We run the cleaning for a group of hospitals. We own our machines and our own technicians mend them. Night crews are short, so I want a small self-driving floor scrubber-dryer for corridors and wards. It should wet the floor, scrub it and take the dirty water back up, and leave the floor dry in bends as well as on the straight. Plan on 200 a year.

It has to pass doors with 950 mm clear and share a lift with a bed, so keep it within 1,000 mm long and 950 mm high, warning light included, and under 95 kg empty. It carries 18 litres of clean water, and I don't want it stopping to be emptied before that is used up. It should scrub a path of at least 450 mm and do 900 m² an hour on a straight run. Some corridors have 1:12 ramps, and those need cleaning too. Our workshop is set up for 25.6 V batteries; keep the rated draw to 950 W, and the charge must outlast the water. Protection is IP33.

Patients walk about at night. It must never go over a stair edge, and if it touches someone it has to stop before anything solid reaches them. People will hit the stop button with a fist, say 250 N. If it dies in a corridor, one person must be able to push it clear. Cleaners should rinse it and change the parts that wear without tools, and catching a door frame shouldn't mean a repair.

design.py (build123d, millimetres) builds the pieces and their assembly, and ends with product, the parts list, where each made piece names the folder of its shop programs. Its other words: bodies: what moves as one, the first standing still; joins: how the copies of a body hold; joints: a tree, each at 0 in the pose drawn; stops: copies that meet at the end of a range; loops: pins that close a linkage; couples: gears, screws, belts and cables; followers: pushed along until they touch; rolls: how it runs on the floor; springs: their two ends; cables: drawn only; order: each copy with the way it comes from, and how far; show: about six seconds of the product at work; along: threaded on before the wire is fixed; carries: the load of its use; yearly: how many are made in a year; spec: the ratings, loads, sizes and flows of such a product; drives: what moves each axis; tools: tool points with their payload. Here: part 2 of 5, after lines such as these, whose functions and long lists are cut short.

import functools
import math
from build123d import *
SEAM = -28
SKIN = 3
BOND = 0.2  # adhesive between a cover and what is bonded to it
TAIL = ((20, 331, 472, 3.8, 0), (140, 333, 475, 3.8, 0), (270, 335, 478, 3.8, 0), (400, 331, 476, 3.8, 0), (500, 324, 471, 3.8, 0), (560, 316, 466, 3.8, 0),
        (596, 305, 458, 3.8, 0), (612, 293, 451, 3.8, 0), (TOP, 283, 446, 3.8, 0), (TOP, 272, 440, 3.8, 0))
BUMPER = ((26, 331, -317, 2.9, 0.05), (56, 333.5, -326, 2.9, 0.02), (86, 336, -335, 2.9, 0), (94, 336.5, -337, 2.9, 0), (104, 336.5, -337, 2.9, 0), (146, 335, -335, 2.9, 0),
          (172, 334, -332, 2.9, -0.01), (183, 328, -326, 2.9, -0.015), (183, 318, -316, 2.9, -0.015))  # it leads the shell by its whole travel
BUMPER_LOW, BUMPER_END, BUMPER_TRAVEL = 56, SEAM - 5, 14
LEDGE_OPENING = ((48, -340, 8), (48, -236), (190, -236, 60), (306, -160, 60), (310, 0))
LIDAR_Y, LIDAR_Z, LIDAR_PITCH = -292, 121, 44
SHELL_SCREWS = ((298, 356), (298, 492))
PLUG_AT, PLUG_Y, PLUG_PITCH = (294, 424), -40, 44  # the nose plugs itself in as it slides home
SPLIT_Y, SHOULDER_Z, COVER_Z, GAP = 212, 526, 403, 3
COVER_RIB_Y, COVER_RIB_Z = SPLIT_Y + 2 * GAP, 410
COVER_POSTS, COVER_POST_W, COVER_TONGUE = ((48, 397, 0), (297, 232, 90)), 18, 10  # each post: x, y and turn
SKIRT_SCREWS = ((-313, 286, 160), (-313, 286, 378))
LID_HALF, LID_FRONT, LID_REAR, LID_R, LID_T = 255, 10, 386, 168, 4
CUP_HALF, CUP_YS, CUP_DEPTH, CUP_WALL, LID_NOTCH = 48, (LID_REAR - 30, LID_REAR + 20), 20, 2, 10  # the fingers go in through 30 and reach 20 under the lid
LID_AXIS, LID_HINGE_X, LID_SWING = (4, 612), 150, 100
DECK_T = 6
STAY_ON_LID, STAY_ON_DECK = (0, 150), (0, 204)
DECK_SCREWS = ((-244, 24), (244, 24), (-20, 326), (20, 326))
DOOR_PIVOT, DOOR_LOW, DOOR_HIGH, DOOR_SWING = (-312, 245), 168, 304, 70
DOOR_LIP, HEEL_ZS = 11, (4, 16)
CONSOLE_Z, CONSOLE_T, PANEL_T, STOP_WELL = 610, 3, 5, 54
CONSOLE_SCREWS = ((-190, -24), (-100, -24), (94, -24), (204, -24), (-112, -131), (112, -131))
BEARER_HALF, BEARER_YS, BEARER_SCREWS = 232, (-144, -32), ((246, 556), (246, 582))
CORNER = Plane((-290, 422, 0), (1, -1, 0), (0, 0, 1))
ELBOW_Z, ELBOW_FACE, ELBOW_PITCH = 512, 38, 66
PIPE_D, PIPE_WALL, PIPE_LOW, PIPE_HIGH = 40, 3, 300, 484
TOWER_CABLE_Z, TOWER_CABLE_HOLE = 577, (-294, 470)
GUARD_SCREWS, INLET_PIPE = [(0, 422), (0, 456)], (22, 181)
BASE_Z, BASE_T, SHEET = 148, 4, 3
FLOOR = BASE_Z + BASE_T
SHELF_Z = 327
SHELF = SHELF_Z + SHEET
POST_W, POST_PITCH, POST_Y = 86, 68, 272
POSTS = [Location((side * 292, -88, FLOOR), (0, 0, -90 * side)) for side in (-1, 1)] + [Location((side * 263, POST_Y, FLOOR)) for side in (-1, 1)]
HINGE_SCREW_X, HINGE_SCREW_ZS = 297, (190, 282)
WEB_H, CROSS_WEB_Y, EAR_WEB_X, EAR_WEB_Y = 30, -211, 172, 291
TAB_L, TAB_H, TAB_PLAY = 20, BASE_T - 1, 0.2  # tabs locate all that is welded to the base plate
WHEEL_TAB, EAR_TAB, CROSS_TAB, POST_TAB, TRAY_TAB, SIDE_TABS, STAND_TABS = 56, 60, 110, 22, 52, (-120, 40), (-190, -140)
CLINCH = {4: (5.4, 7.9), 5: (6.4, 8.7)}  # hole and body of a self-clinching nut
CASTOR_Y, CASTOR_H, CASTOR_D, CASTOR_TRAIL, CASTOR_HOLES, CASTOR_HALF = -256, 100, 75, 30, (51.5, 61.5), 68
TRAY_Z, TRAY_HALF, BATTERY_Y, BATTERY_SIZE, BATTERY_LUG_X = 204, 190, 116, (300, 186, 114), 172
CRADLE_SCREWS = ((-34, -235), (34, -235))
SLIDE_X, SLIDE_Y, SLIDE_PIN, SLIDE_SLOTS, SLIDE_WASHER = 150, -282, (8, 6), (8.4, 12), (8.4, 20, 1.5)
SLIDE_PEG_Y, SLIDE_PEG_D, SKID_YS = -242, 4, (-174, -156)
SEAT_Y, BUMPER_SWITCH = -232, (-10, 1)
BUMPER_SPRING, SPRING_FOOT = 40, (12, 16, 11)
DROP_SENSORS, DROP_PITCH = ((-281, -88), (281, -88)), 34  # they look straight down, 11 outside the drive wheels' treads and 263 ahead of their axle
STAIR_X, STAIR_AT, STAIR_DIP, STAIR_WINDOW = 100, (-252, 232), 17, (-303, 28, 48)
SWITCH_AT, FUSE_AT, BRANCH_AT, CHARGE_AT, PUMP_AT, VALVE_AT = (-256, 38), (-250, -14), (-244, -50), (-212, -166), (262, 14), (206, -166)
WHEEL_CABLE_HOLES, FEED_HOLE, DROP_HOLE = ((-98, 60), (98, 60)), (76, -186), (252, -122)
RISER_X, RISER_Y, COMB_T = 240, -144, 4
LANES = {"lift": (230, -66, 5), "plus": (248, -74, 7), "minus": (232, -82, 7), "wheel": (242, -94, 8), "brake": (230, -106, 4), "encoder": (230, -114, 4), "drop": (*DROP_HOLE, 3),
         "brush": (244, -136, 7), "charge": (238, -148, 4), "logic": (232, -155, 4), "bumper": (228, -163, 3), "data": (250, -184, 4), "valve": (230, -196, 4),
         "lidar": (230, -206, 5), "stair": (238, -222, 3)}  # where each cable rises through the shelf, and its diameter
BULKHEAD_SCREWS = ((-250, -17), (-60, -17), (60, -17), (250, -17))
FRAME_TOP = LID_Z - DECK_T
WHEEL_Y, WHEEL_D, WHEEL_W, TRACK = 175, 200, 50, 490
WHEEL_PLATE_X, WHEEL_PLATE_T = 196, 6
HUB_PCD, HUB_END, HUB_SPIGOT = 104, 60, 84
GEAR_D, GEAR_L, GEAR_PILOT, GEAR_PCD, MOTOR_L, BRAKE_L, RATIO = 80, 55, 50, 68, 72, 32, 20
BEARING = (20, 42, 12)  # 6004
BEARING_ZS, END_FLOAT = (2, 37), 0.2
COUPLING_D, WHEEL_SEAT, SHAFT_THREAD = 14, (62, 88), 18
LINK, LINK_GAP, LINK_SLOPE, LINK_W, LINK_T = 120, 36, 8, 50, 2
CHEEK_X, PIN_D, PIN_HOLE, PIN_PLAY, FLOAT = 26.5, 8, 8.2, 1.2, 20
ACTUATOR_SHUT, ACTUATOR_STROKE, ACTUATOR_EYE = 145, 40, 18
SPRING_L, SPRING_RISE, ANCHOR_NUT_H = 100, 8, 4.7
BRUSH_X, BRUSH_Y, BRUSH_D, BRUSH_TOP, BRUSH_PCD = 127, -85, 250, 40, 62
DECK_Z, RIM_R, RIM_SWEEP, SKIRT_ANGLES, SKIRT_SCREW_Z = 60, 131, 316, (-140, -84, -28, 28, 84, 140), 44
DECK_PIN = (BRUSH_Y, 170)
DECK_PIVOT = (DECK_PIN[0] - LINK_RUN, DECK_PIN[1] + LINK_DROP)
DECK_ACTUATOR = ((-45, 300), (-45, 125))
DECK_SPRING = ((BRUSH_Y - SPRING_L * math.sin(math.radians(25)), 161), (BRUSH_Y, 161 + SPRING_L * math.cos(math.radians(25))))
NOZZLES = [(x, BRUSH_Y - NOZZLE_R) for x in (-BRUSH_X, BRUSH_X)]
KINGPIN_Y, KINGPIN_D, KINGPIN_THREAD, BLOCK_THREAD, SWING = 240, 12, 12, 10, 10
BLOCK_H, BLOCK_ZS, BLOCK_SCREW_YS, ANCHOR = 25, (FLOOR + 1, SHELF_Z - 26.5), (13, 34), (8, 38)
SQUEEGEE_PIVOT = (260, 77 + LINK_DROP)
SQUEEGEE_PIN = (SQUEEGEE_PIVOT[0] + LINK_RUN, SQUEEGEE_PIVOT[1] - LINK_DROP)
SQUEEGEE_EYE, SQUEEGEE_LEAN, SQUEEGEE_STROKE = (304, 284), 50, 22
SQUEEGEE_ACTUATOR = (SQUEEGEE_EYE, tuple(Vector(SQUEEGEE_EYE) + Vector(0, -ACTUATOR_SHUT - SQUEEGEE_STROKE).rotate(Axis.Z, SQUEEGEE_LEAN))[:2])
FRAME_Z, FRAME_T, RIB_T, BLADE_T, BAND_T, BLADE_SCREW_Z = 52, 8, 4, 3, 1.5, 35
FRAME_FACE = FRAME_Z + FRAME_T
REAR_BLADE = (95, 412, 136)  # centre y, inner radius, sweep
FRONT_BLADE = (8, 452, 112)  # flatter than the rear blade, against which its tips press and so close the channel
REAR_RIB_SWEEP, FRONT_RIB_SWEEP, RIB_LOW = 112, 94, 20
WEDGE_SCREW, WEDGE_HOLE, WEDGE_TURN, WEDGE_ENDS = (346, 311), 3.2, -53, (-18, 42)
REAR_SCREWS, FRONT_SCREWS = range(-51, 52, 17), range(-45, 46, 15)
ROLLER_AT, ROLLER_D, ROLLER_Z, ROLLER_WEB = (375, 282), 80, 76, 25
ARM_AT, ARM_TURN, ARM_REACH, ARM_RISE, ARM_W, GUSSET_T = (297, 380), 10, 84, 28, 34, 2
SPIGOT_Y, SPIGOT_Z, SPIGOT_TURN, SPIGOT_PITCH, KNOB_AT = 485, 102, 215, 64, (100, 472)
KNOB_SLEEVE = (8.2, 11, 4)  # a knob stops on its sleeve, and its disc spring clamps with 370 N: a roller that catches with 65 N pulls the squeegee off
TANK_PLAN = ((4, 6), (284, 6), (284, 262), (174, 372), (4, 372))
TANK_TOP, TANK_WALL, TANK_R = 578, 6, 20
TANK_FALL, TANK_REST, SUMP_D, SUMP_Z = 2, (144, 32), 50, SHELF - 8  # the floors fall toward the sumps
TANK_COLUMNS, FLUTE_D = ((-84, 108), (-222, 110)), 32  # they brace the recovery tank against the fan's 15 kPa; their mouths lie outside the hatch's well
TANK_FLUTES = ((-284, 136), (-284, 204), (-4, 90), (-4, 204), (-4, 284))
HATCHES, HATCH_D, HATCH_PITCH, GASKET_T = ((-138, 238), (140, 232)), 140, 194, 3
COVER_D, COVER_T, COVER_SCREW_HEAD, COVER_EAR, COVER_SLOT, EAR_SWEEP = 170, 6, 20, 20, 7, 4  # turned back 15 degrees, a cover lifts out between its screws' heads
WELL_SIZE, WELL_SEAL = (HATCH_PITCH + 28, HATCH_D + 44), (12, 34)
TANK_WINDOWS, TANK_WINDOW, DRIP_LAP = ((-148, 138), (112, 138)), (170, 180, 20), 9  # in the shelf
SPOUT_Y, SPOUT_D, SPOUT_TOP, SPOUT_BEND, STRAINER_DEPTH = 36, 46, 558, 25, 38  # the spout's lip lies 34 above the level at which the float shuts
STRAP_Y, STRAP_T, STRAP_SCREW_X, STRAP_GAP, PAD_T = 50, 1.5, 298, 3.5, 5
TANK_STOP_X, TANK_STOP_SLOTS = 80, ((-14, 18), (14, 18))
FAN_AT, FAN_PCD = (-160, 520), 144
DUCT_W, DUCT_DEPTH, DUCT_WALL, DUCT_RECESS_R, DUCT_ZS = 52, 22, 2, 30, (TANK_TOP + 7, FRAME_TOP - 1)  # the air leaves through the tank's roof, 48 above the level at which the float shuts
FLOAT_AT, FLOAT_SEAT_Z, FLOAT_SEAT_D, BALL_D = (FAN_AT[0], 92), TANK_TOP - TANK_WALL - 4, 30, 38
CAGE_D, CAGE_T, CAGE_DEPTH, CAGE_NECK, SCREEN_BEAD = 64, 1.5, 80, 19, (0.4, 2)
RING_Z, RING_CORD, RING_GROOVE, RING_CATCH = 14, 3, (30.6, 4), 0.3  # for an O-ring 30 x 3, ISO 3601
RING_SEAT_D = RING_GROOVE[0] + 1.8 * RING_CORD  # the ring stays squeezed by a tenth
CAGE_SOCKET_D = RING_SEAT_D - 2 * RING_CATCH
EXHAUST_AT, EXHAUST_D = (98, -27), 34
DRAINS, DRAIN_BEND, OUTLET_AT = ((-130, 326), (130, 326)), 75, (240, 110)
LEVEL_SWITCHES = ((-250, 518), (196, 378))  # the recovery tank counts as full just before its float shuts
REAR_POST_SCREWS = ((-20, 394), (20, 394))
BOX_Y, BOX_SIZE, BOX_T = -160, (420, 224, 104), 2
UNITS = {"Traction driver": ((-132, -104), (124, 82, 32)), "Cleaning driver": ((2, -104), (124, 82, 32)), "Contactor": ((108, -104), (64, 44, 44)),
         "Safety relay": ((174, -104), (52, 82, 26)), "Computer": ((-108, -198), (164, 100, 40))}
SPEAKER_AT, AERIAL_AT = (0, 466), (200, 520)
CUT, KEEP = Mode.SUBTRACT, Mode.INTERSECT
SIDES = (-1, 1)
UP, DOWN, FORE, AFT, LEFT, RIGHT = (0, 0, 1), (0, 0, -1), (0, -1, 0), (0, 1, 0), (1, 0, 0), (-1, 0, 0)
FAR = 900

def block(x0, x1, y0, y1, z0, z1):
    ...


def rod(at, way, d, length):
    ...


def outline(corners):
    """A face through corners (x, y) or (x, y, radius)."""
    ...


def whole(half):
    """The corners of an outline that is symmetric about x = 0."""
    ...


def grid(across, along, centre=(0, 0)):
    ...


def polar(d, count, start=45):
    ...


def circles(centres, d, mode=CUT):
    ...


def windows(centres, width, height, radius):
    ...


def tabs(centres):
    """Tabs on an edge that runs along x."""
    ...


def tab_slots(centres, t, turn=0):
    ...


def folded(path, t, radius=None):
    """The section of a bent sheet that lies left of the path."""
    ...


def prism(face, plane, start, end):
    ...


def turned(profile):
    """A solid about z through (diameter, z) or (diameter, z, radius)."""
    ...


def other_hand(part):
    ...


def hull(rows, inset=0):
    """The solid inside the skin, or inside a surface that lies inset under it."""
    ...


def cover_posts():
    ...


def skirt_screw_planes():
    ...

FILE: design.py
def make_suction_elbow():
    bore, flange, socket = PIPE_D - 2 * PIPE_WALL, ELBOW_FACE - SKIN, INLET_PIPE[0]
    with BuildPart() as elbow:
        add([Plane.YZ * turned(((0, -27), (56, -27, 12), (56, flange), (78, flange, 1), (78, ELBOW_FACE), (0, ELBOW_FACE))), rod((0, 0, -44), UP, 46, 44)])
        add([rod((12, 0, 0), LEFT, 58, 3), block(-28, -20, -1.25, 1.25, -44, 0), block(-34, -20, -5, 5, -21, -18)])  # bead, rib and lug
        add(Plane.YZ * turned(((0, -24.5), (51, -24.5, 9.5), (51, socket - 2, 6), (bore, socket - 2), (bore, socket), (PIPE_D + 0.2, socket), (PIPE_D + 0.2, ELBOW_FACE), (0, ELBOW_FACE))), mode=CUT)
        add([rod((0, 0, 0), DOWN, bore, 44), rod((0, 0, PIPE_HIGH - ELBOW_Z), DOWN, PIPE_D + 0.2, 30)], mode=CUT)
        add([rod((ELBOW_FACE, y, z), RIGHT, 4, SKIN) for y, z in lugs((0, 0), ELBOW_PITCH)], mode=CUT)
    return elbow.part


def make_inlet_pipe():
    return tube(PIPE_D - 2 * PIPE_WALL, PIPE_D, INLET_PIPE[1] - INLET_PIPE[0])


def make_suction_pipe():
    return tube(PIPE_D - 2 * PIPE_WALL, PIPE_D, PIPE_HIGH - PIPE_LOW)


# Chassis

def lugs(at, pitch):
    return [(at[0] + side * pitch / 2, at[1]) for side in SIDES]


def shelf_screws():
    return [tuple((post * Pos(side * 25, -14)).position)[:2] for post in POSTS for side in SIDES]


def unit_screws():
    return [hole for at, size in UNITS.values() for hole in lugs(at, size[0] - 10)]


def base_screws():
    feet = ((SWITCH_AT, 66), (FUSE_AT, 72), (BRANCH_AT, 72), (CHARGE_AT, 56), (PUMP_AT, 56), (VALVE_AT, 44), *(((side * SLIDE_X, SEAT_Y + 8), 56) for side in SIDES))
    return [hole for at, pitch in feet for hole in lugs(at, pitch)]


def frame_screws():
    return [*BULKHEAD_SCREWS, *REAR_POST_SCREWS, *((side * TANK_STOP_X + x, TANK_PLAN[-1][1] + y) for side in SIDES for x, y in TANK_STOP_SLOTS)]


def strap_screws():
    return lugs((0, STRAP_Y), 2 * STRAP_SCREW_X)


def fan_studs():
    return [(FAN_AT[0] + x, FAN_AT[1] + z) for x, z in polar(FAN_PCD, 4)]


def plug_screws():
    return whole([(PLUG_AT[0], PLUG_AT[1] + way * PLUG_PITCH / 2) for way in SIDES])


def panel_screws():
    return lugs(SPEAKER_AT, 72) + lugs(AERIAL_AT, 90) + plug_screws()


def long_anchors():
    return lugs((0, KINGPIN_Y + ANCHOR[1]), 2 * (ANCHOR[0] + SPRING_L - 1))


def drop_screws():
    return [(x, y + way * DROP_PITCH / 2) for x, y in DROP_SENSORS for way in SIDES]


def make_base_plate():
    swing = math.radians(SWING)
    stop = (CHEEK_X + SHEET) / math.cos(swing) + (298 - KINGPIN_Y) * math.tan(swing) + 0.1  # the rear notch ends the squeegee's swing
    with BuildPart() as plate:
        with BuildSketch():
            add(outline(whole(((55, -246, 4), (55, -318, 6), (196, -306, 60), (300, -200, 60), (300, 80, 8), (WHEEL_PLATE_X, 80, 4), (WHEEL_PLATE_X, POST_Y - 5, 4), (308, POST_Y - 5, 2),
                               (308, POST_Y + 7, 2), (270, 300, 10), (stop, 300, 2), (stop, KINGPIN_Y + 14, 5)))))
            circles(lugs((0, BRUSH_Y), 2 * BRUSH_X), GEAR_D + 24)
            windows([(0, -66)], 84, 96, 8)
            windows([(0, 46)], 124, 84, 16)
            windows([(0, 160)], 300, 96, 16)
            circles([*WHEEL_CABLE_HOLES, FEED_HOLE], 32)
            circles(whole([DROP_HOLE]), 12)
            circles([(0, KINGPIN_Y)], 6.6)
            for side, width in zip(SIDES, SLIDE_SLOTS):
                windows([(side * SLIDE_X, SLIDE_Y + BUMPER_TRAVEL / 2)], width, BUMPER_TRAVEL + SLIDE_PIN[0] + 0.1, SLIDE_PIN[0] / 2 - 0.5)
            circles(base_screws() + drop_screws() + list(CRADLE_SCREWS), 4)
            circles(long_anchors(), 6.2)
            circles([EXHAUST_AT], EXHAUST_D + 8)
            tab_slots([(WHEEL_PLATE_X - WHEEL_PLATE_T / 2, WHEEL_Y + way * WHEEL_TAB) for way in SIDES], WHEEL_PLATE_T, 90)
            tab_slots([(CASTOR_HALF - BASE_T / 2, CASTOR_Y)], BASE_T, 90)
            tab_slots([(WHEEL_PLATE_X - SHEET / 2, y) for y in SIDE_TABS] + [(CHEEK_X + SHEET / 2, y) for y in STAND_TABS], SHEET, 90)
            tab_slots([(TRAY_HALF - SHEET / 2, BATTERY_Y + way * TRAY_TAB) for way in SIDES], SHEET, 90)
            tab_slots([(CROSS_TAB, CROSS_WEB_Y - SHEET / 2), *lugs((EAR_WEB_X, EAR_WEB_Y - SHEET / 2), 2 * EAR_TAB)], SHEET)
            for post in POSTS[1::2]:
                tab_slots([tuple((post * Pos(way * POST_TAB, SHEET / 2)).position)[:2] for way in SIDES], SHEET, post.orientation.Z)
        extrude(amount=BASE_T)
    return plate.part


def web(start, end, tab_places, slopes=(0, 0)):
    """A stiffener under the base plate."""
    with BuildPart() as plate:
        with BuildSketch():
            add(outline(((start, 0), (start + slopes[0], -WEB_H), (end + slopes[1], -WEB_H), (end, 0))))
            tabs([(x, 0) for x in tab_places])
        extrude(amount=SHEET)
    return plate.part


def make_side_web():
    return web(-280, WHEEL_Y - 84, SIDE_TABS, (60, 8))


def make_cross_web():
    return web(SHEET - WHEEL_PLATE_X + 0.5, WHEEL_PLATE_X - SHEET - 0.5, (-CROSS_TAB, CROSS_TAB))


def make_ear_web():
    return web(-112, 112, (-EAR_TAB, EAR_TAB), (20, -20))


def make_wheel_plate():
    top = BASE_Z - WHEEL_D / 2
    with BuildPart() as plate:
        with BuildSketch():
            add(outline(whole(((54, -58, 16), (84, top)))))
            tabs(lugs((0, top), 2 * WHEEL_TAB))
            Circle(HUB_SPIGOT / 2, mode=CUT)
            circles(polar(HUB_PCD, 4), 6)
        extrude(amount=WHEEL_PLATE_T)
    return plate.part


def make_castor_bracket():
    rise = BASE_Z - CASTOR_H
    with BuildPart() as bracket:
        with BuildSketch(Plane.XZ):
            add(folded(((-CASTOR_HALF, rise), (-CASTOR_HALF, 0), (CASTOR_HALF, 0), (CASTOR_HALF, rise)), BASE_T))
        extrude(amount=42, both=True)
        with BuildSketch(Plane.YZ.offset(-CASTOR_HALF), Plane.YZ.offset(CASTOR_HALF - BASE_T)):
            tabs([(0, rise)])
        extrude(amount=BASE_T)
        with BuildSketch():
            circles(grid(*CASTOR_HOLES), 9, Mode.ADD)
        extrude(amount=BASE_T, mode=CUT)
    return bracket.part


def make_post():
    top = SHELF_Z - FLOOR
    with BuildPart() as post:
        with BuildSketch(Plane.YZ):
            add(folded(((SHEET, 0), (SHEET, top), (-24, top)), SHEET))
        extrude(amount=POST_W / 2, both=True)
        with BuildSketch(Plane.XZ):
            tabs(lugs((0, 0), 2 * POST_TAB))
        extrude(amount=-SHEET)
        with BuildSketch(Plane.XY.offset(top)):
            circles(lugs((0, -14), 50), CLINCH[5][0], Mode.ADD)
        extrude(amount=-SHEET, mode=CUT)
        with BuildSketch(Plane.XZ):
            circles([hole for z in HINGE_SCREW_ZS for hole in lugs((0, z - FLOOR), POST_PITCH)], 4.5, Mode.ADD)
            with Locations((0, 88)):
                SlotOverall(112, 30, rotation=90)
        extrude(amount=-SHEET, mode=CUT)
    return post.part


def make_battery_tray():
    """Stands on the base plate between the wheels, high enough for the battery to slide out over a wheel."""
    top, half = TRAY_Z - FLOOR, TRAY_HALF
    with BuildPart() as tray:
        with BuildSketch(Plane.XZ):
            add(folded(((half, 0), (half, top), (-half, top), (-half, 0)), SHEET))
        extrude(amount=80, both=True)
        with BuildSketch(Plane.YZ.offset(-half), Plane.YZ.offset(half - SHEET)):
            tabs(lugs((0, 0), 2 * TRAY_TAB))
        extrude(amount=SHEET)
        with BuildSketch(Plane.XY.offset(top)):
            with GridLocations(140, 0, 2, 1):
                RectangleRounded(116, 112, 16)
            circles(lugs((0, 0), 2 * BATTERY_LUG_X), 6.6, Mode.ADD)
        extrude(amount=-SHEET, mode=CUT)
    return tray.part


def make_shelf():
    with BuildPart() as shelf:
        with BuildSketch():
            add(outline(whole(((214, -274, 20), (272, -236, 30), (306, -140, 40), (306, POST_Y + 2, 3), (286, POST_Y + 2, 3), (280, 300, 20), (190, 386, 40), (60, 406, 40)))))
            windows(lugs((0, RISER_Y), 2 * RISER_X), 36, 180, 14)
            windows(lugs((0, -74), 260), 140, 36, 14)
            windows(lugs((0, -152), 200), 180, 64, 16)
            windows(lugs((0, -230), 200), 130, 44, 16)
            windows(TANK_WINDOWS, *TANK_WINDOW)
            windows([OUTLET_AT], 50, 70, 20)
            circles(DRAINS, 76)
            circles([(0, KINGPIN_Y)], 6.6)
            circles(shelf_screws(), 6)
            tab_slots([(STAIR_X, hanger_knee()[0] + SHEET / 2)], SHEET)
            with Locations(*cover_posts()):
                Rectangle(SHEET + TAB_PLAY, COVER_TONGUE + TAB_PLAY, mode=CUT)
            circles(frame_screws(), CLINCH[5][0])
            circles(unit_screws() + strap_screws(), CLINCH[4][0])
            circles([EXHAUST_AT], EXHAUST_D + 3)
        extrude(amount=SHEET)
    return shelf.part


def make_drip_sheet():
    """Bonded over a window of the shelf; keeps what runs down the tanks off the battery and its plug."""
    width, length, radius = TANK_WINDOW
    with BuildPart() as sheet:
        with BuildSketch():
            RectangleRounded(width + 2 * DRIP_LAP, length + 2 * DRIP_LAP, radius + DRIP_LAP)
        extrude(amount=1)
    return sheet.part


def make_cover_post():
    """Stands edgewise on the shelf; its tapered tongue finds a slot of the cover rib as the top is lowered."""
    half, tongue, top = COVER_POST_W / 2, COVER_TONGUE / 2, COVER_RIB_Z - SHELF
    with BuildPart() as post:
        with BuildSketch(Plane.YZ):
            add(outline(whole(((tongue, 1 - SHEET), (tongue, 0), (half, 0), (half, top, 1), (tongue, top), (tongue, top + 6, 4), (2, top + 15, 1.5)))))
        extrude(amount=SHEET / 2, both=True)
    return post.part


def make_actuator_hanger():
    half, drop = CHEEK_X + SHEET, SHELF_Z - DECK_ACTUATOR[0][1]
    with BuildPart() as hanger:
        with BuildSketch(Plane.XZ):
            add(folded(((half, -drop - 12), (half, 0), (-half, 0), (-half, -drop - 12)), SHEET))
        extrude(amount=16, both=True)
        with BuildSketch(Plane.YZ):
            circles([(0, -drop)], PIN_HOLE, Mode.ADD)
        extrude(amount=half, both=True, mode=CUT)
    return hanger.part


def stair_plane(x):
    """The face on which a stair sensor stands; it looks along z."""
    return Plane((x, *STAIR_AT), LEFT, Vector(FORE).rotate(Axis.X, STAIR_DIP))


def hanger_knee():
    return tuple(stair_plane(0).from_local_coords((0, 32)))[1:]


def make_sensor_hanger():
    knee, tip = hanger_knee(), tuple(stair_plane(0).from_local_coords((0, -10)))[1:]
    with BuildPart() as hanger:
        with BuildSketch(Plane.YZ):
            add(folded(((knee[0], SHELF - 1), knee, tip), SHEET))
        extrude(amount=DROP_PITCH / 2 + 6, both=True)
        add([block(side * TAB_L / 2, side * 30, -FAR, 0, SHELF_Z, SHELF) for side in SIDES], mode=CUT)
        with BuildSketch(stair_plane(0)):
            circles(lugs((0, 0), DROP_PITCH), 4, Mode.ADD)
        extrude(amount=-SHEET, mode=CUT)
    return hanger.part


def lid_hinge_screws():
    return [hole for side in SIDES for hole in lugs((side * LID_HINGE_X, LID_AXIS[1] - 20), 24)]


def make_bulkhead():
    with BuildPart() as wall:
        with BuildSketch(Plane.XZ):
            add(outline(whole(((280, SHELF + 12), (308, SHELF + 12, 4), (308, 520, 30), (276, FRAME_TOP - 12, 10)))))
            circles([FAN_AT], 44)
            circles(LEVEL_SWITCHES, 30)
            circles([TOWER_CABLE_HOLE], 12)
            windows([(-170, 392), (40, 392)], 180, 72, 16)
            windows([(200, 452)], 130, 80, 16)
            windows([(60, 556)], 130, 40, 16)
            circles(whole(SHELL_SCREWS), 4.5)
            circles(fan_studs(), CLINCH[5][0])
            circles(lid_hinge_screws() + panel_screws() + whole(BEARER_SCREWS), CLINCH[4][0])
        extrude(amount=SHEET)
        with BuildSketch(Plane.YZ):
            add(folded(((-28, SHELF), (0, SHELF), (0, SHELF + 13)), SHEET))
        extrude(amount=280, both=True)
        with BuildSketch(Plane.YZ):
            add(folded(((0, FRAME_TOP - 12), (0, CONSOLE_Z), (-30, CONSOLE_Z)), SHEET))
        extrude(amount=222, both=True)
        for side in SIDES:
            with BuildSketch(Plane.YZ.offset(side * DECK_SCREWS[1][0])):
                add(folded(((34, FRAME_TOP), (-SHEET, FRAME_TOP), (-SHEET, FRAME_TOP - 12)), SHEET))
            extrude(amount=16, both=True)
        add([rod((x, y, SHELF), UP, 5.5, SHEET) for x, y in BULKHEAD_SCREWS] + [rod((x, y, CONSOLE_Z), DOWN, 3, SHEET) for x, y in CONSOLE_SCREWS[:4]]
            + [rod((x, y, FRAME_TOP), DOWN, CLINCH[5][0], SHEET) for x, y in DECK_SCREWS[:2]], mode=CUT)
        with BuildSketch(Plane.XY.offset(SHELF)):
            with Locations((EXHAUST_AT[0], -37)):
                RectangleRounded(EXHAUST_D + 8, 60, 12)
        extrude(amount=SHEET, mode=CUT)
    return wall.part


def make_rear_post():
    """Carries the top deck; it leans forward over the tanks to clear the finger cup."""
    y, lean = TANK_PLAN[-1][1] + 2 * SHEET, 36
    with BuildPart() as post:
        with BuildSketch(Plane.YZ):
            add(folded(((y + 27, SHELF + SHEET), (y, SHELF + SHEET), (y, FRAME_TOP - lean), (y - lean, FRAME_TOP), (DECK_SCREWS[2][1] - 10, FRAME_TOP)), SHEET))
        extrude(amount=40, both=True)
        with BuildSketch(Plane.XZ.offset(-y)):
            with Locations((0, (SHELF + FRAME_TOP - lean) / 2)):
                SlotOverall(200, 40, rotation=90)
        extrude(amount=SHEET, mode=CUT)
        add([rod((x, y, SHELF), UP, 5.5, SHEET) for x, y in REAR_POST_SCREWS] + [rod((x, y, FRAME_TOP), DOWN, CLINCH[5][0], SHEET) for x, y in DECK_SCREWS[2:]], mode=CUT)
    return post.part


def make_tank_stop():
    """Holds a tank forward; the slots take up the moulding's length and set the squeeze of the fan gasket."""
    with BuildPart() as stop:
        with BuildSketch(Plane.YZ):
            add(folded(((0, 45), (0, 0), (30, 0)), SHEET))
        extrude(amount=25, both=True)
        with BuildSketch():
            with Locations(*TANK_STOP_SLOTS):
                SlotCenterToCenter(6, 5.5, rotation=90)
        extrude(amount=SHEET, mode=CUT)
    return stop.part


def make_cable_comb():
    """Grips each cable where it rises through the shelf; the cables go in sideways."""
    with BuildPart() as comb:
        with BuildSketch():
            with Locations((RISER_X, RISER_Y)):
                RectangleRounded(56, 196, 14)
            for x, y, d in LANES.values():
                circles([(x, y)], d)
                with Locations((x, y)):
                    Rectangle(60, 1, align=(Align.MIN, Align.CENTER), mode=CUT)
        extrude(amount=COMB_T)
    return comb.part


def hatches():
    return [Location(centre, -45 * side) for centre, side in zip(HATCHES, SIDES)]


def make_top_deck():
    """Bonded under the shoulders and the rear cover; the lid lies on it"""
    with BuildPart() as deck:
        with BuildSketch():
            add(outline(whole(((LID_HALF + 15, LID_FRONT + 2, 4), (LID_HALF + 13, 180), (LID_HALF + 8, LID_REAR + 16, LID_R + 14)))))
            windows(lugs((0, LID_FRONT), 2 * LID_HINGE_X), 46, 50, 4)
            windows([STAY_ON_LID], 28, 74, 10)
            with Locations((0, CUP_YS[0] - CUP_WALL - BOND)):
                Rectangle(2 * (CUP_HALF + CUP_WALL + BOND), FAR, align=(Align.CENTER, Align.MIN), mode=CUT)
            with Locations(*hatches()):
                SlotOverall(*WELL_SIZE, mode=CUT)
        extrude(amount=DECK_T)
        with Locations(*[(x, y, DECK_T) for x, y in DECK_SCREWS]):
            CounterSinkHole(2.75, 5.6, counter_sink_angle=90)
        with Locations((*STAY_ON_DECK, DECK_T)):
            CounterSinkHole(2.25, 4.5, counter_sink_angle=90)
    return deck.part


def make_hinge_bracket():
    """Drawn about the door's axis, with +x toward the middle of the robot."""
    half, back, lip = (DOOR_HIGH - DOOR_LOW) / 2 + 0.5 + SHEET, POST_Y - DOOR_PIVOT[1], -DOOR_LIP - SHEET
    with BuildPart() as bracket:
        with BuildSketch(Plane.YZ.offset(-7)):
            add(folded(((lip, 22 - half), (lip, -half), (back, -half), (back, half), (lip, half), (lip, half - 22)), SHEET, 4))
        extrude(amount=32)
        with BuildSketch():
            add(outline(((-6.4, -6.4, 6.3), (12, -6.4), (12, lip - 1), (25, lip - 1), (25, back), (6, back), (6, 6.4, 2), (-6.4, 6.4, 6.3))))
        extrude(amount=half, both=True, mode=KEEP)
        add(rod((0, 0, -half), UP, 6.3, 2 * half), mode=CUT)
        add([rod((-DOOR_PIVOT[0] - HINGE_SCREW_X, back, z - (DOOR_HIGH + DOOR_LOW) / 2), FORE, 4.5, SHEET) for z in HINGE_SCREW_ZS], mode=CUT)
    return bracket.part


@functools.cache
def make_skirt_rail_right():
    with BuildPart() as rail:
        add(block(-290, -330, POST_Y + SHEET, POST_Y + 25, FLOOR + 1, COVER_Z - 18) & hull(TAIL, SKIN))
        low, high = SKIRT_SCREWS[0][2] + 7, SKIRT_SCREWS[1][2] - 7
        add([block(-280, -330, POST_Y + 11, FAR, low, high), block(-304, -330, POST_Y, FAR, low, high), *(rod((-HINGE_SCREW_X, POST_Y, z), AFT, 4.5, 30) for z in HINGE_SCREW_ZS)], mode=CUT)
        add([rod(p.origin, -p.z_dir, 2.8, 16) for p in skirt_screw_planes()[:2]], mode=CUT)
    return rail.part


def make_skirt_rail_left():
    return other_hand(make_skirt_rail_right())


def make_lidar_cradle():
    """A tray that hangs from the base plate, under the bumper's window."""
    t, shelf = BOX_T, FLOOR - LIDAR_Z
    with BuildPart() as cradle:
        with BuildSketch(Plane.YZ):
            add(folded(((-43, 50), (-43, -t), (43, -t), (43, shelf), (66, shelf)), t))
        extrude(amount=45, both=True)
        with BuildSketch(Plane.XZ):
            add(folded(((-51, 50), (-51, -t), (51, -t), (51, 50)), t))
        extrude(amount=37, both=True)
        add([*(rod((x, y - LIDAR_Y, shelf), UP, 4.5, t) for x, y in CRADLE_SCREWS), *(rod((x, y, 0), DOWN, 3.4, t) for x, y in lugs((0, 0), LIDAR_PITCH))], mode=CUT)
    return cradle.part


def make_bumper_slide():
    """Bonded under the bumper's ledge, where a peg and a lip locate it; slides on the base plate."""
    ledge = Plane((0, SEAM, BUMPER[-1][0] - SKIN), z_dir=(0, BUMPER[-1][4], 1))
    edge, back, pad = LEDGE_OPENING[1][1] + BOND, SEAT_Y + SPRING_FOOT[1] - BUMPER_SPRING + 2, FLOOR + 21
    with BuildPart() as slide:
        with BuildSketch(Plane.XY.offset(pad)):
            add(outline(whole(((24, SLIDE_Y - 28, 4), (24, edge)))))
        extrude(amount=10)
        with BuildSketch(Plane.XY.offset(FLOOR)):
            add(outline(whole(((8, SLIDE_Y - 20, 6), (8, back - 4, 2), (20, back - 4), (20, back)))))
        extrude(amount=22)
        split(bisect_by=ledge.offset(-BOND), keep=Keep.BOTTOM)
        add([rod((0, SLIDE_PEG_Y, pad), UP, SLIDE_PEG_D - BOND, 6.5), block(-24, 24, edge, edge + 2.5, pad, pad + 6.5)])
        add(rod((0, SLIDE_Y, FLOOR), UP, 7, 13), mode=CUT)  # M6 heat-set insert
        add(rod((SPRING_FOOT[0], back - 2, FLOOR + SPRING_FOOT[2]), AFT, 11, 10), mode=CUT)
    return slide.part


def make_spring_seat():
    """Seats a bumper spring and carries the bumper switch."""
    with BuildPart() as seat:
        with BuildSketch():
            add(outline(whole(((22, -5, 2), (35, 0, 4), (35, 16, 4), (22, 20, 2)))))
            circles(lugs((0, 8), 56), 4.5)
        extrude(amount=4)
        add([block(3, 21, 0, SPRING_FOOT[1] + 3, 0, 20), Pos(BUMPER_SWITCH) * block(-9, 9, -5, 5, 0, 10)])
        add([rod(SPRING_FOOT, FORE, 11.4, SPRING_FOOT[1]), *(rod((x, y, 10), DOWN, 1.7, 9) for x, y in lugs(BUMPER_SWITCH, 9.5))], mode=CUT)
    return seat.part


# Wheel drives

def keyway(width, z, length, floor):
    """The room for a parallel key along z, on the +x side of a shaft."""
    with BuildPart() as room:
        with BuildSketch(Plane.YZ.offset(floor)):
            with Locations((0, z)):
                SlotOverall(length, width, rotation=90)
        extrude(amount=width)
    return room.part


def make_hub_housing():
    bore, outside, width = BEARING
    inner, outer = BEARING_ZS[0] + width, BEARING_ZS[1] - END_FLOAT
    face, seat = -WHEEL_PLATE_T, outside + 0.01
    with BuildPart() as housing:
        add(turned(((GEAR_PILOT + 1, face), (HUB_SPIGOT - 1.3, face), (HUB_SPIGOT - 0.3, face + 0.5), (HUB_SPIGOT - 0.3, 0), (122, 0), (122, 9.5), (121, 10), (56, 10, 1), (56, HUB_END - 1), (54, HUB_END),
                    (outside + 2, HUB_END), (seat, HUB_END - 1), (seat, outer), (36, outer), (36, inner), (seat, inner), (seat, face + 5), (outside + 2, face + 4),
                    (GEAR_PILOT, face + 4), (GEAR_PILOT, face + 0.5))))  # H7 seats for the seal and two 6004 bearings, whose outer rings slide
        with BuildSketch(Plane.XY.offset(face)):
            circles(polar(HUB_PCD, 4), 6.6, Mode.ADD)
            circles(polar(GEAR_PCD, 4), 5.5, Mode.ADD)
        extrude(amount=16, mode=CUT)
    return housing.part


def make_wheel_shaft():
    bore, end = BEARING[0], WHEEL_SEAT[1] - 1
    seat_end, root = BEARING_ZS[1] + BEARING[2], end - SHAFT_THREAD
    with BuildPart() as shaft:
        add(turned(((0, -34), (COUPLING_D - 1, -34), (COUPLING_D - 0.02, -33.5), (COUPLING_D - 0.02, -2), (25, -2), (25, BEARING_ZS[0]), (bore + 0.01, BEARING_ZS[0]), (bore + 0.01, seat_end - 0.5),
                    (bore - 0.03, seat_end), (bore - 0.03, end - 1), (bore - 2, end), (8, end), (8, root), (6.8, root), (6.8, root - 5), (0, root - 7))))  # k5 seat for the bearings
        add([keyway(5, -21, 20, COUPLING_D / 2 - 3), keyway(6, end - 13, 20, bore / 2 - 3.5)], mode=CUT)  # DIN 6885
    return shaft.part


def tube(bore, outside, length, edge=0):
    with BuildPart() as ring:
        with BuildSketch():
            Circle(outside / 2)
            Circle(bore / 2, mode=CUT)
        extrude(amount=length)
        if edge:
            chamfer(ring.edges().filter_by(GeomType.CIRCLE), edge)
    return ring.part


def make_bearing_spacer():
    return tube(BEARING[0] + 0.1, 25, BEARING_ZS[1] - BEARING_ZS[0] - BEARING[2], 0.4)


def make_seal_sleeve():
    return tube(BEARING[0] + 0.1, 25, WHEEL_SEAT[0] - BEARING_ZS[1] - BEARING[2], 0.4)


def make_end_washer():
    return tube(8.5, 30, SHEET)


# Lifts

def make_lift_link():
    """A channel from the fixed pin at the origin to the moving pin on +y."""
    half = LINK_W / 2
    with BuildPart() as link:
        with BuildSketch(Plane.XZ.offset(11)):
            add(folded(((half, -10), (half, 14), (-half, 14), (-half, -10)), LINK_T))
        extrude(amount=-LINK - 22)
        fillet(link.edges().filter_by(Axis.X).group_by(Axis.Z)[0], 8)
        with BuildSketch(Plane.YZ):
            circles([(0, 0), (LINK, 0)], 10, Mode.ADD)  # reamed for flanged bushes
        extrude(amount=half, both=True, mode=CUT)
    return link.part


def make_link_pin():
    """Fitted with waterproof grease."""
    grip, d = 2 * (CHEEK_X + SHEET) + PIN_PLAY, PIN_D - 0.05
    with BuildPart() as pin:
        add(turned(((0, -3), (12, -3), (12, 0), (d, 0), (d, grip), (6, grip), (6, grip + 0.8), (d, grip + 0.8), (d, grip + 2.5), (d - 2, grip + 3.5), (0, grip + 3.5))))  # groove for DIN 6799 6
    return pin.part


def make_eye_spacer():
    return tube(PIN_HOLE, 14, CHEEK_X - ACTUATOR_EYE / 2 - 0.3, 0.4)


def link_pins(lower):
    return [lower, (lower[0], lower[1] + LINK_GAP)]


def cheek(corners, pins, float_pin=None, screws=(), feet=(), slot=FLOAT, lean=0):
    """An upright plate of a lift, drawn in the robot's y and z. A lifted tool hangs in the top of the slot at float_pin."""
    with BuildPart() as plate:
        with BuildSketch():
            add(outline(corners))
            circles(pins, PIN_HOLE)
            if float_pin:
                with Locations(Location(float_pin, lean) * Pos(0, -slot / 2)):
                    SlotCenterToCenter(slot, PIN_HOLE, rotation=90, mode=CUT)
            if screws:
                circles(screws, 5.5)
            if feet:
                tabs(feet)
        extrude(amount=SHEET)
    return plate.part


def make_stand_cheek():
    return cheek(((-218, FLOOR), (-116, FLOOR), (-116, 174, 6), (-160, 180, 20), (-192, 236, 8), (-218, 236, 10)), link_pins(DECK_PIVOT), screws=DECK_SPRING[:1],
                 feet=[(y, FLOOR) for y in STAND_TABS])


def make_deck_cheek():
    foot = DECK_Z + SHEET
    return cheek(((-104, foot), (-30, foot), (-30, 142, 12), (-72, 176, 20), (-72, 266, 10), (-99, 266, 10)), link_pins(DECK_PIN), DECK_ACTUATOR[1], DECK_SPRING[1:])


def block_screws():
    return [(KINGPIN_Y + y, z + BLOCK_H / 2) for z in BLOCK_ZS for y in BLOCK_SCREW_YS]


def make_yoke_cheek():
    return cheek(((247, 81, 10), (280, 81, 10), (320, 150, 30), (320, 323, 10), (245, 323, 3), (245, 301, 3), (292, 301, 8), (292, 177, 4), (245, 177, 3), (245, 156, 3),
                  (272, 156, 4), (272, 143, 4), (247, 143, 6)), [*link_pins(SQUEEGEE_PIVOT), SQUEEGEE_ACTUATOR[0]], screws=block_screws())


def make_carrier_cheek():
    foot = FRAME_FACE + SHEET
    return cheek(((366, foot), (424, foot), (404, 112, 24), (464, 134, 12), (480, 153, 12), (430, 195, 12), (366, 124, 14)), link_pins(SQUEEGEE_PIN), SQUEEGEE_ACTUATOR[1],
                 slot=ACTUATOR_STROKE, lean=SQUEEGEE_LEAN)


def make_swing_block():
    with BuildPart() as swing:
        with BuildSketch():
            add(outline(whole(((CHEEK_X, -15, 14), (CHEEK_X, 44, 2)))))
            Circle(KINGPIN_D / 2 + 1, mode=CUT)  # reamed for a flanged bush
        extrude(amount=BLOCK_H)
        chamfer(swing.edges().filter_by(GeomType.CIRCLE).filter_by(lambda edge: edge.is_closed), 0.5)
        for side in SIDES:
            add([Plane((side * CHEEK_X, y, BLOCK_H / 2), z_dir=(side, 0, 0)) * tapped(5, 4.2, BLOCK_THREAD) for y in BLOCK_SCREW_YS], mode=CUT)
            add(Pos(side * ANCHOR[0], ANCHOR[1], BLOCK_H) * tapped(5, 4.2, BLOCK_THREAD + 1), mode=CUT)
    return swing.part


def tapped(d, core, depth):
    """A blind tapped hole under z = 0, with its drill's point."""
    return turned(((0, 0), (d, 0), (d, -depth), (core, -depth), (core, -depth - 2), (0, -depth - 2 - 0.3 * core)))


def make_kingpin():
    length = SHELF_Z - FLOOR
    with BuildPart() as pin:
        with BuildSketch():
            Circle(KINGPIN_D / 2)
        extrude(amount=length)
        chamfer(pin.edges().filter_by(GeomType.CIRCLE), 0.5)
        add([Pos(0, 0, length) * tapped(6, 5, KINGPIN_THREAD), Rot(180, 0, 0) * tapped(6, 5, KINGPIN_THREAD)], mode=CUT)
    return pin.part

# Brush deck

def rolled(radius, t, low, high, sweep, angles=(), z=0, d=0):
    """A rolled strip about z, centred on +y, with holes at the given angles."""
    with BuildPart() as strip:
        with BuildSketch(Plane.YZ.rotated((0, 0, -sweep / 2))):
            with Locations((radius, low)):
                Rectangle(t, high - low, align=Align.MIN)
        revolve(axis=Axis.Z, revolution_arc=sweep)
        add([Rot(0, 0, angle) * rod((0, radius - 1, z), AFT, d, t + 2) for angle in angles], mode=CUT)
    return strip.part


def make_deck_plate():
    with BuildPart() as plate:
        with BuildSketch() as plan:
            circles(lugs((0, 0), 2 * BRUSH_X), 2 * RIM_R + 12, Mode.ADD)
            fillet(plan.vertices().filter_by_position(Axis.X, -1, 1), 12)
            for centre in lugs((0, 0), 2 * BRUSH_X):
                circles([centre], GEAR_PILOT + 0.3)
                circles([(centre[0] + x, y) for x, y in polar(GEAR_PCD, 4)], 5.5)
            circles([(x, y - BRUSH_Y) for x, y in NOZZLES], 6.4)
        extrude(amount=SHEET)
    return plate.part


def make_deck_rim():
    return rolled(RIM_R, 2, 32, DECK_Z, RIM_SWEEP, SKIRT_ANGLES, SKIRT_SCREW_Z, 4.5)


def make_splash_skirt():
    return rolled(RIM_R + 2, 2, 4, DECK_Z - 5, RIM_SWEEP - 6, SKIRT_ANGLES, SKIRT_SCREW_Z, 4.5)


def make_splash_band():
    return rolled(RIM_R + 4, 1, SKIRT_SCREW_Z - 8, SKIRT_SCREW_Z + 8, RIM_SWEEP - 16, SKIRT_ANGLES, SKIRT_SCREW_Z, 4.5)


def make_brush_hub():
    """Three magnets hold the brush and three screw heads drive it, so that it pulls off by hand."""
    with BuildPart() as hub:
        add(turned(((COUPLING_D, -8), (27.6, -8), (29.6, -7), (29.6, 0), (78, 0), (78, 7.5), (77, 8), (34, 8, 1), (34, 17.5), (33, 18), (COUPLING_D + 1, 18), (COUPLING_D, 17.5))))
        with BuildSketch(Plane.XY.offset(-8)):
            Rectangle(COUPLING_D / 2 + 2.3, 5, align=(Align.MIN, Align.CENTER))  # DIN 6885
            circles(polar(BRUSH_PCD, 3, 60), 5, Mode.ADD)
        extrude(amount=26, mode=CUT)
        add([Pos(x, y) * turned(((0, 0), (10.1, 0), (10.1, 3), (0, 6))) for x, y in polar(BRUSH_PCD, 3, 0)], mode=CUT)
    return hub.part


# Squeegee

def arms():
    return [Location((side * ARM_AT[0], ARM_AT[1], FRAME_FACE), (0, 0, -side * ARM_TURN)) for side in SIDES]


def make_squeegee_plate():
    (rear_y, rear_r, _), (front_y, front_r, _) = REAR_BLADE, FRONT_BLADE
    with BuildPart() as plate:
        with BuildSketch():
            circles([(0, rear_y)], 2 * rear_r + 18, Mode.ADD)
            circles([(0, front_y)], 2 * front_r - 10)
            with Locations((0, ROLLER_AT[1] - 26)):
                Rectangle(2 * FAR, FAR, align=(Align.CENTER, Align.MAX), mode=CUT)
            circles(whole([ROLLER_AT]), 34, Mode.ADD)
            with Locations(*[Pos(0, 0, -FRAME_FACE) * arm * Pos(0, 10) for arm in arms()]):
                RectangleRounded(36, 44, 8)
            circles([(0, SPIGOT_Y)], 32)
            circles(lugs((0, SPIGOT_Y), SPIGOT_PITCH), 4)
            circles(whole([KNOB_AT]), 8)
            circles(whole([WEDGE_SCREW]), WEDGE_HOLE)
            circles(whole([ROLLER_AT, ARM_AT]), 6)
            circles([tuple((arm * Pos(0, 20)).position)[:2] for arm in arms()], 5)
        extrude(amount=FRAME_T)
    return plate.part


def make_rear_rib():
    return rolled(REAR_BLADE[1] - RIB_T, RIB_T, RIB_LOW, FRAME_Z, REAR_RIB_SWEEP, REAR_SCREWS, BLADE_SCREW_Z, CLINCH[4][0])


def make_rear_blade():
    return rolled(REAR_BLADE[1], BLADE_T, 0, FRAME_Z - 4, REAR_BLADE[2], REAR_SCREWS, BLADE_SCREW_Z, 4.5)


def make_rear_band():
    return rolled(REAR_BLADE[1] + BLADE_T, BAND_T, 24, FRAME_Z - 6, REAR_BLADE[2] - 4, REAR_SCREWS, BLADE_SCREW_Z, 4.5)


def make_front_rib():
    return rolled(FRONT_BLADE[1] + BLADE_T, RIB_T, RIB_LOW, FRAME_Z, FRONT_RIB_SWEEP, FRONT_SCREWS, BLADE_SCREW_Z, CLINCH[4][0])


def blade_notches():
    return [11 * (k - 4.5) for k in range(10)]


def make_front_blade():
    """Its notches let water and air into the suction channel"""
    radius = FRONT_BLADE[1]
    with BuildPart() as blade:
        add(rolled(radius, BLADE_T, 0, FRAME_Z - 4, FRONT_BLADE[2], FRONT_SCREWS, BLADE_SCREW_Z, 4.5))
        add([Rot(0, 0, angle) * block(-3, 3, radius - 1, radius + 5, 0, 9) for angle in blade_notches()], mode=CUT)
    return blade.part


def make_front_band():
    return rolled(FRONT_BLADE[1] - BAND_T, BAND_T, 24, FRAME_Z - 6, FRONT_BLADE[2] - 4, FRONT_SCREWS, BLADE_SCREW_Z, 4.5)


def make_tip_wedge():
    """Fills the end of the suction channel from the ribs to where the blades meet, and backs both; turned over, it fits the other end"""
    (rear_y, rear_r, _), (front_y, front_r, _), (root, tip) = REAR_BLADE, FRONT_BLADE, WEDGE_ENDS
    ribs = [Pos(0, rear_y) * make_rear_rib(), Pos(0, front_y) * make_front_rib()]
    with BuildPart() as wedge:
        with BuildSketch(Plane.XY.offset(RIB_LOW)):
            with Locations(Location(WEDGE_SCREW, WEDGE_TURN)):
                add(outline(((root, -15), (tip, -15), (tip, 15), (root, 15))))
            circles([(0, rear_y)], 2 * rear_r, KEEP)
            circles([(0, front_y)], 2 * (front_r + BLADE_T))
            circles([WEDGE_SCREW], 2.3)
        extrude(amount=FRAME_Z - RIB_LOW)
        add(ribs, mode=CUT)
    return wedge.part


def make_carrier_plate():
    x, y = KNOB_AT
    with BuildPart() as plate:
        with BuildSketch():
            add(outline(whole(((38, 360, 8), (x + 18, y - 24, 20), (x + 18, y + 18, 10), (56, y + 24, 10), (40, y - 24, 20)))))
            with Locations(*whole([(x, y + 20)])):
                SlotCenterToCenter(40, KNOB_SLEEVE[1] + 0.5, rotation=90, mode=CUT)  # open to the rear: a snagged squeegee pulls off
        extrude(amount=SHEET)
    return plate.part


def make_trailer_arm():
    with BuildPart() as arm:
        with BuildSketch(Plane.YZ):
            add(folded(((-12, 0), (34, 0), (34 + ARM_RISE, ARM_RISE), (ARM_REACH + 20, ARM_RISE)), SHEET, 4))
        extrude(amount=ARM_W / 2, both=True)
        with BuildSketch():
            circles([(0, 0)], 6.6, Mode.ADD)
            circles([(0, 20)], 5.5, Mode.ADD)
            circles([(0, ARM_REACH)], 8.4, Mode.ADD)
        extrude(amount=ARM_RISE + SHEET, mode=CUT)
    return arm.part


def make_trailer_gusset():
    """Welded to each edge of a trailer arm, which it makes a channel."""
    end, top = ARM_REACH + 20, ARM_RISE + SHEET
    with BuildPart() as gusset:
        with BuildSketch():
            add(outline(((-12, 0), (48, 0, 6), (66, top - 14, 6), (end, top - 10, 3), (end, top), (58, top, 10), (-12, 6, 2))))
        extrude(amount=GUSSET_T)
    return gusset.part


def make_squeegee_spigot():
    """Its tube reaches down between the blades, so that the air lifts the water off the floor."""
    rise, mouth = SPIGOT_Z - FRAME_FACE, 16 - FRAME_FACE
    way = Vector(LEFT).rotate(Axis.Z, SPIGOT_TURN)
    with BuildPart() as spigot:
        with BuildSketch():
            RectangleRounded(SPIGOT_PITCH + 16, 46, 16)
            circles(lugs((0, 0), SPIGOT_PITCH), 4.5)
        extrude(amount=4)
        add([turned(((0, mouth), (31, mouth), (31, 0), (42, 0), (42, rise + 24, 14), (0, rise + 24))), rod((0, 0, rise), way, 38, 50)])  # takes a 38 mm cuff
        add([turned(((0, mouth), (26, mouth), (26, 3), (37, 8), (37, rise + 21.5, 11.5), (0, rise + 21.5))), rod((0, 0, rise), way, 33, 50)], mode=CUT)
    return spigot.part


def make_guard_roller():
    low, web, d = ROLLER_Z - FRAME_FACE, ROLLER_WEB, ROLLER_D
    with BuildPart() as roller:
        add(turned(((8.2, web), (8.7, 0), (15, 0), (16, web - 3.5, 2), (d - 8.4, web - 3.5, 2), (d - 8, low, 1), (d - 0.4, low, 2), (d, web), (d - 0.4, 36, 2), (d - 8, 36, 1), (d - 8.6, web, 2),
                    (16, web, 2), (15.6, 29.6), (8.3, 29.6))))
    return roller.part


# Tanks

def tank_floor(x=0, y=0):
    """The underside of the tanks at a point of the plan; their rear edges lie on the shelf."""
    floor = Plane((0, TANK_PLAN[-1][1] - TANK_R, SHELF + TANK_R), LEFT, Vector(UP).rotate(Axis.X, -TANK_FALL)).offset(-TANK_R)
    return floor.shift_origin(Axis((x, y, 0), UP))


def duct_recess(inset):
    """A wide flute in the recovery tank's front wall, in which the fan duct lies."""
    radius, floor = DUCT_RECESS_R + inset, TANK_PLAN[0][1] + DUCT_DEPTH + inset
    half = DUCT_W / 2 + 2 + radius
    return prism(Pos(FAN_AT[0], 0) * outline(whole(((half, -12), (half, floor, radius)))), Plane.XY, SUMP_Z, FAR)


def tank_body(side, inset=0):
    plan, less = outline([(side * x, y) for x, y in TANK_PLAN]), 2 * inset
    with BuildPart() as body:
        with BuildSketch(Plane.XY.offset(SUMP_Z)):
            add(plan)
            if inset:
                offset(amount=-inset)
        extrude(amount=TANK_TOP - SUMP_Z - inset)
        split(bisect_by=tank_floor().offset(inset))
        fillet(body.edges(), TANK_R - inset)
        if side < 0:
            column = turned(((0, SUMP_Z), (46 + less, SUMP_Z), (30 + less, (SUMP_Z + TANK_TOP) / 2), (46 + less, TANK_TOP), (0, TANK_TOP)))
            add([Pos(centre) * column for centre in TANK_COLUMNS], mode=CUT)
            fillet([edge for face in body.faces().filter_by(GeomType.PLANE) for wire in face.inner_wires() for edge in wire.edges()], 10 - inset)
            add([duct_recess(inset), *(rod((x, y, SUMP_Z), UP, FLUTE_D + less, FAR) for x, y in TANK_FLUTES)], mode=CUT)
            fillet(body.edges(Select.NEW), 8 - inset)
        sump = SUMP_D - less * math.tan(math.radians(45 / 2))
        add(Pos(*DRAINS[side > 0], SUMP_Z + inset) * turned(((0, 0), (sump, 0, 8 - inset), (sump + 24, 12), (0, 12))))
    return body.part


def inlet_plane():
    """Where the suction elbow enters the recovery tank's corner."""
    reach = (CORNER.origin.Y - CORNER.origin.X - sum(TANK_PLAN[2])) / math.sqrt(2)
    return Plane(CORNER.from_local_coords((reach, 0, ELBOW_Z)), z_dir=-CORNER.x_dir)


def tank_ports(side):
    """Place, inward direction and diameter of the drilled holes; the recovery tank is on the right."""
    front, hatch = TANK_PLAN[0][1], hatches()[side > 0]
    level_x, level_z = LEVEL_SWITCHES[side > 0]
    ports = [(tuple((hatch * Pos(x, y, TANK_TOP)).position), DOWN, 9) for x, y in lugs((0, 0), HATCH_PITCH)] + [((level_x, front, level_z), AFT, 20)]
    ports.append(((*DRAINS[side > 0], SUMP_Z), UP, 25))
    if side > 0:
        return ports + [(tuple(tank_floor(*OUTLET_AT).origin), tuple(tank_floor().z_dir), 16)]
    return ports + [((*FLOAT_AT, TANK_TOP), DOWN, 48), (tuple(inlet_plane().origin), tuple(CORNER.x_dir), 48)]


def tank(side):
    with BuildPart() as vessel:
        add(tank_body(side))
        add(tank_body(side, TANK_WALL), mode=CUT)
        add(hatches()[side > 0] * rod((0, 0, TANK_TOP), DOWN, HATCH_D, 10), mode=CUT)
        add([rod(Vector(at) - Vector(way), way, d, TANK_WALL + 4) for at, way, d in tank_ports(side)], mode=CUT)
    return vessel.part


def make_recovery_tank():
    return tank(-1)


def make_clean_tank():
    return tank(1)


def make_tank_strap():
    half, top = TANK_PLAN[1][0] + 2, TANK_TOP - SHELF + STRAP_GAP
    with BuildPart() as strap:
        with BuildSketch(Plane.XZ):
            add(folded(((-STRAP_SCREW_X - 7, 0), (-half, 0), (-half, top), (half, top), (half, 0), (STRAP_SCREW_X + 7, 0)), STRAP_T))
        extrude(amount=15, both=True)
        with BuildSketch():
            circles(lugs((0, 0), 2 * STRAP_SCREW_X), 4.5, Mode.ADD)
        extrude(amount=STRAP_T, mode=CUT)
    return strap.part


def make_recovery_cover(vent=0):
    """Each ear has an open slot on the screws' circle, so that the cover twists off under the loosened screws."""
    ear = Face(Wire.make_polygon([(0, 0), *(Vector(HATCH_PITCH, 0).rotate(Axis.Z, angle) for angle in (-30, EAR_SWEEP))]))
    with BuildPart() as cover:
        with BuildSketch() as plan:
            SlotOverall(HATCH_PITCH + COVER_EAR, 2 * COVER_EAR)
            add([ear, ear.rotate(Axis.Z, 180)], mode=KEEP)
            Circle(COVER_D / 2)
            for start in (0, 180):
                SlotArc(Edge.make_circle(HATCH_PITCH / 2, start_angle=start, end_angle=start + 2 * EAR_SWEEP), COVER_SLOT, mode=CUT)
            fillet([v for v in plan.vertices() if abs(Vector(v).rotate(Axis.Z, -EAR_SWEEP).Y) < 0.01 or abs(Vector(v).length - COVER_D / 2) < 0.01], 2)
            if vent:
                Circle(vent / 2, mode=CUT)
        extrude(amount=COVER_T)
    return cover.part


def make_filler_cover():
    return make_recovery_cover(vent=6)


def make_cover_gasket():
    return tube(HATCH_D + 13, COVER_D - 1, 1.5 * GASKET_T)


def make_fan_gasket():
    return tube(55, 76, TANK_PLAN[0][1] + 2)


def strainer_body(inset=0):
    d, floor = HATCH_D - 0.8 - 2 * inset, inset - STRAINER_DEPTH
    return turned(((0, floor), (d + 0.11 * floor, floor, 4 - inset), (d + 0.11 * GASKET_T, GASKET_T), (0, GASKET_T)))


def make_strainer():
    """Hangs in the recovery tank's mouth, round the spout; the water strikes the cover and falls into it."""
    slots = [(x, y) for x in range(-49, 50, 7) for y in (-42, -14, 14, 38) if math.hypot(x, abs(y) + 10) < 60 and math.hypot(x, max(abs(y - SPOUT_Y) - 10, 0)) > 30]
    with BuildPart() as basket:
        add([strainer_body(), turned(((0, 0), (HATCH_D + 11, 0), (HATCH_D + 10.8, GASKET_T), (0, GASKET_T)))])
        add(strainer_body(2), mode=CUT)
        with Locations((0, SPOUT_Y, -STRAINER_DEPTH)):
            add(Solid.make_cone(SPOUT_D / 2 + 2.9, SPOUT_D / 2 + 2.6, 16))
            fillet(basket.edges(Select.NEW).filter_by_position(Axis.Z, 1 - STRAINER_DEPTH, 3 - STRAINER_DEPTH), 1)
            add(Solid.make_cone(SPOUT_D / 2 + 0.8, SPOUT_D / 2 + 1.1, 16), mode=CUT)
        with BuildSketch(Plane.XY.offset(-STRAINER_DEPTH)):
            with Locations(*slots):
                SlotOverall(20, 3, rotation=90)
        extrude(amount=2, mode=CUT)
    return basket.part


def make_fan_duct():
    """Leads the air from the float cage up through the tank's roof, over the strap and down outside the tank, which presses its flange on the fan gasket."""
    front, y, (low, high), socket = TANK_PLAN[0][1], FLOAT_AT[1], DUCT_ZS, CAGE_SOCKET_D
    back, end, foot, mouth, ring = front + DUCT_DEPTH, y + 24, FAN_AT[1] - 26, FLOAT_SEAT_Z + CAGE_T, FLOAT_SEAT_Z + RING_Z

    def channel(wall):
        corners = ((front + wall, foot + wall), (back - wall, foot + wall, 8 - wall), (back - wall, low + wall, 4 + wall), (end - wall, low + wall), (end - wall, high - wall, 10 - wall),
                   (front + wall, high - wall, 16 - wall))
        return prism(outline(corners), Plane.YZ, wall - DUCT_W / 2, DUCT_W / 2 - wall)

    with BuildPart() as duct:
        add([channel(0), rod((0, front, FAN_AT[1]), AFT, 78, 4)])
        with Locations((0, y)):
            add(turned(((0, mouth), (PIPE_D - 1.4, mouth), (PIPE_D, mouth + 2.5), (PIPE_D, TANK_TOP + 2), (46, TANK_TOP + 2), (46, low), (0, low))))
            add(turned(((0, mouth), (socket + 1.4, mouth), (socket, mouth + 2.5), (socket, ring - 1.8), (RING_SEAT_D, ring - 1), (RING_SEAT_D, ring + 1), (socket, ring + 1.8),
                        (socket, low + DUCT_WALL), (0, low + DUCT_WALL))), mode=CUT)
        add([channel(DUCT_WALL), rod((0, front, FAN_AT[1]), AFT, 44, DUCT_WALL)], mode=CUT)
    return duct.part
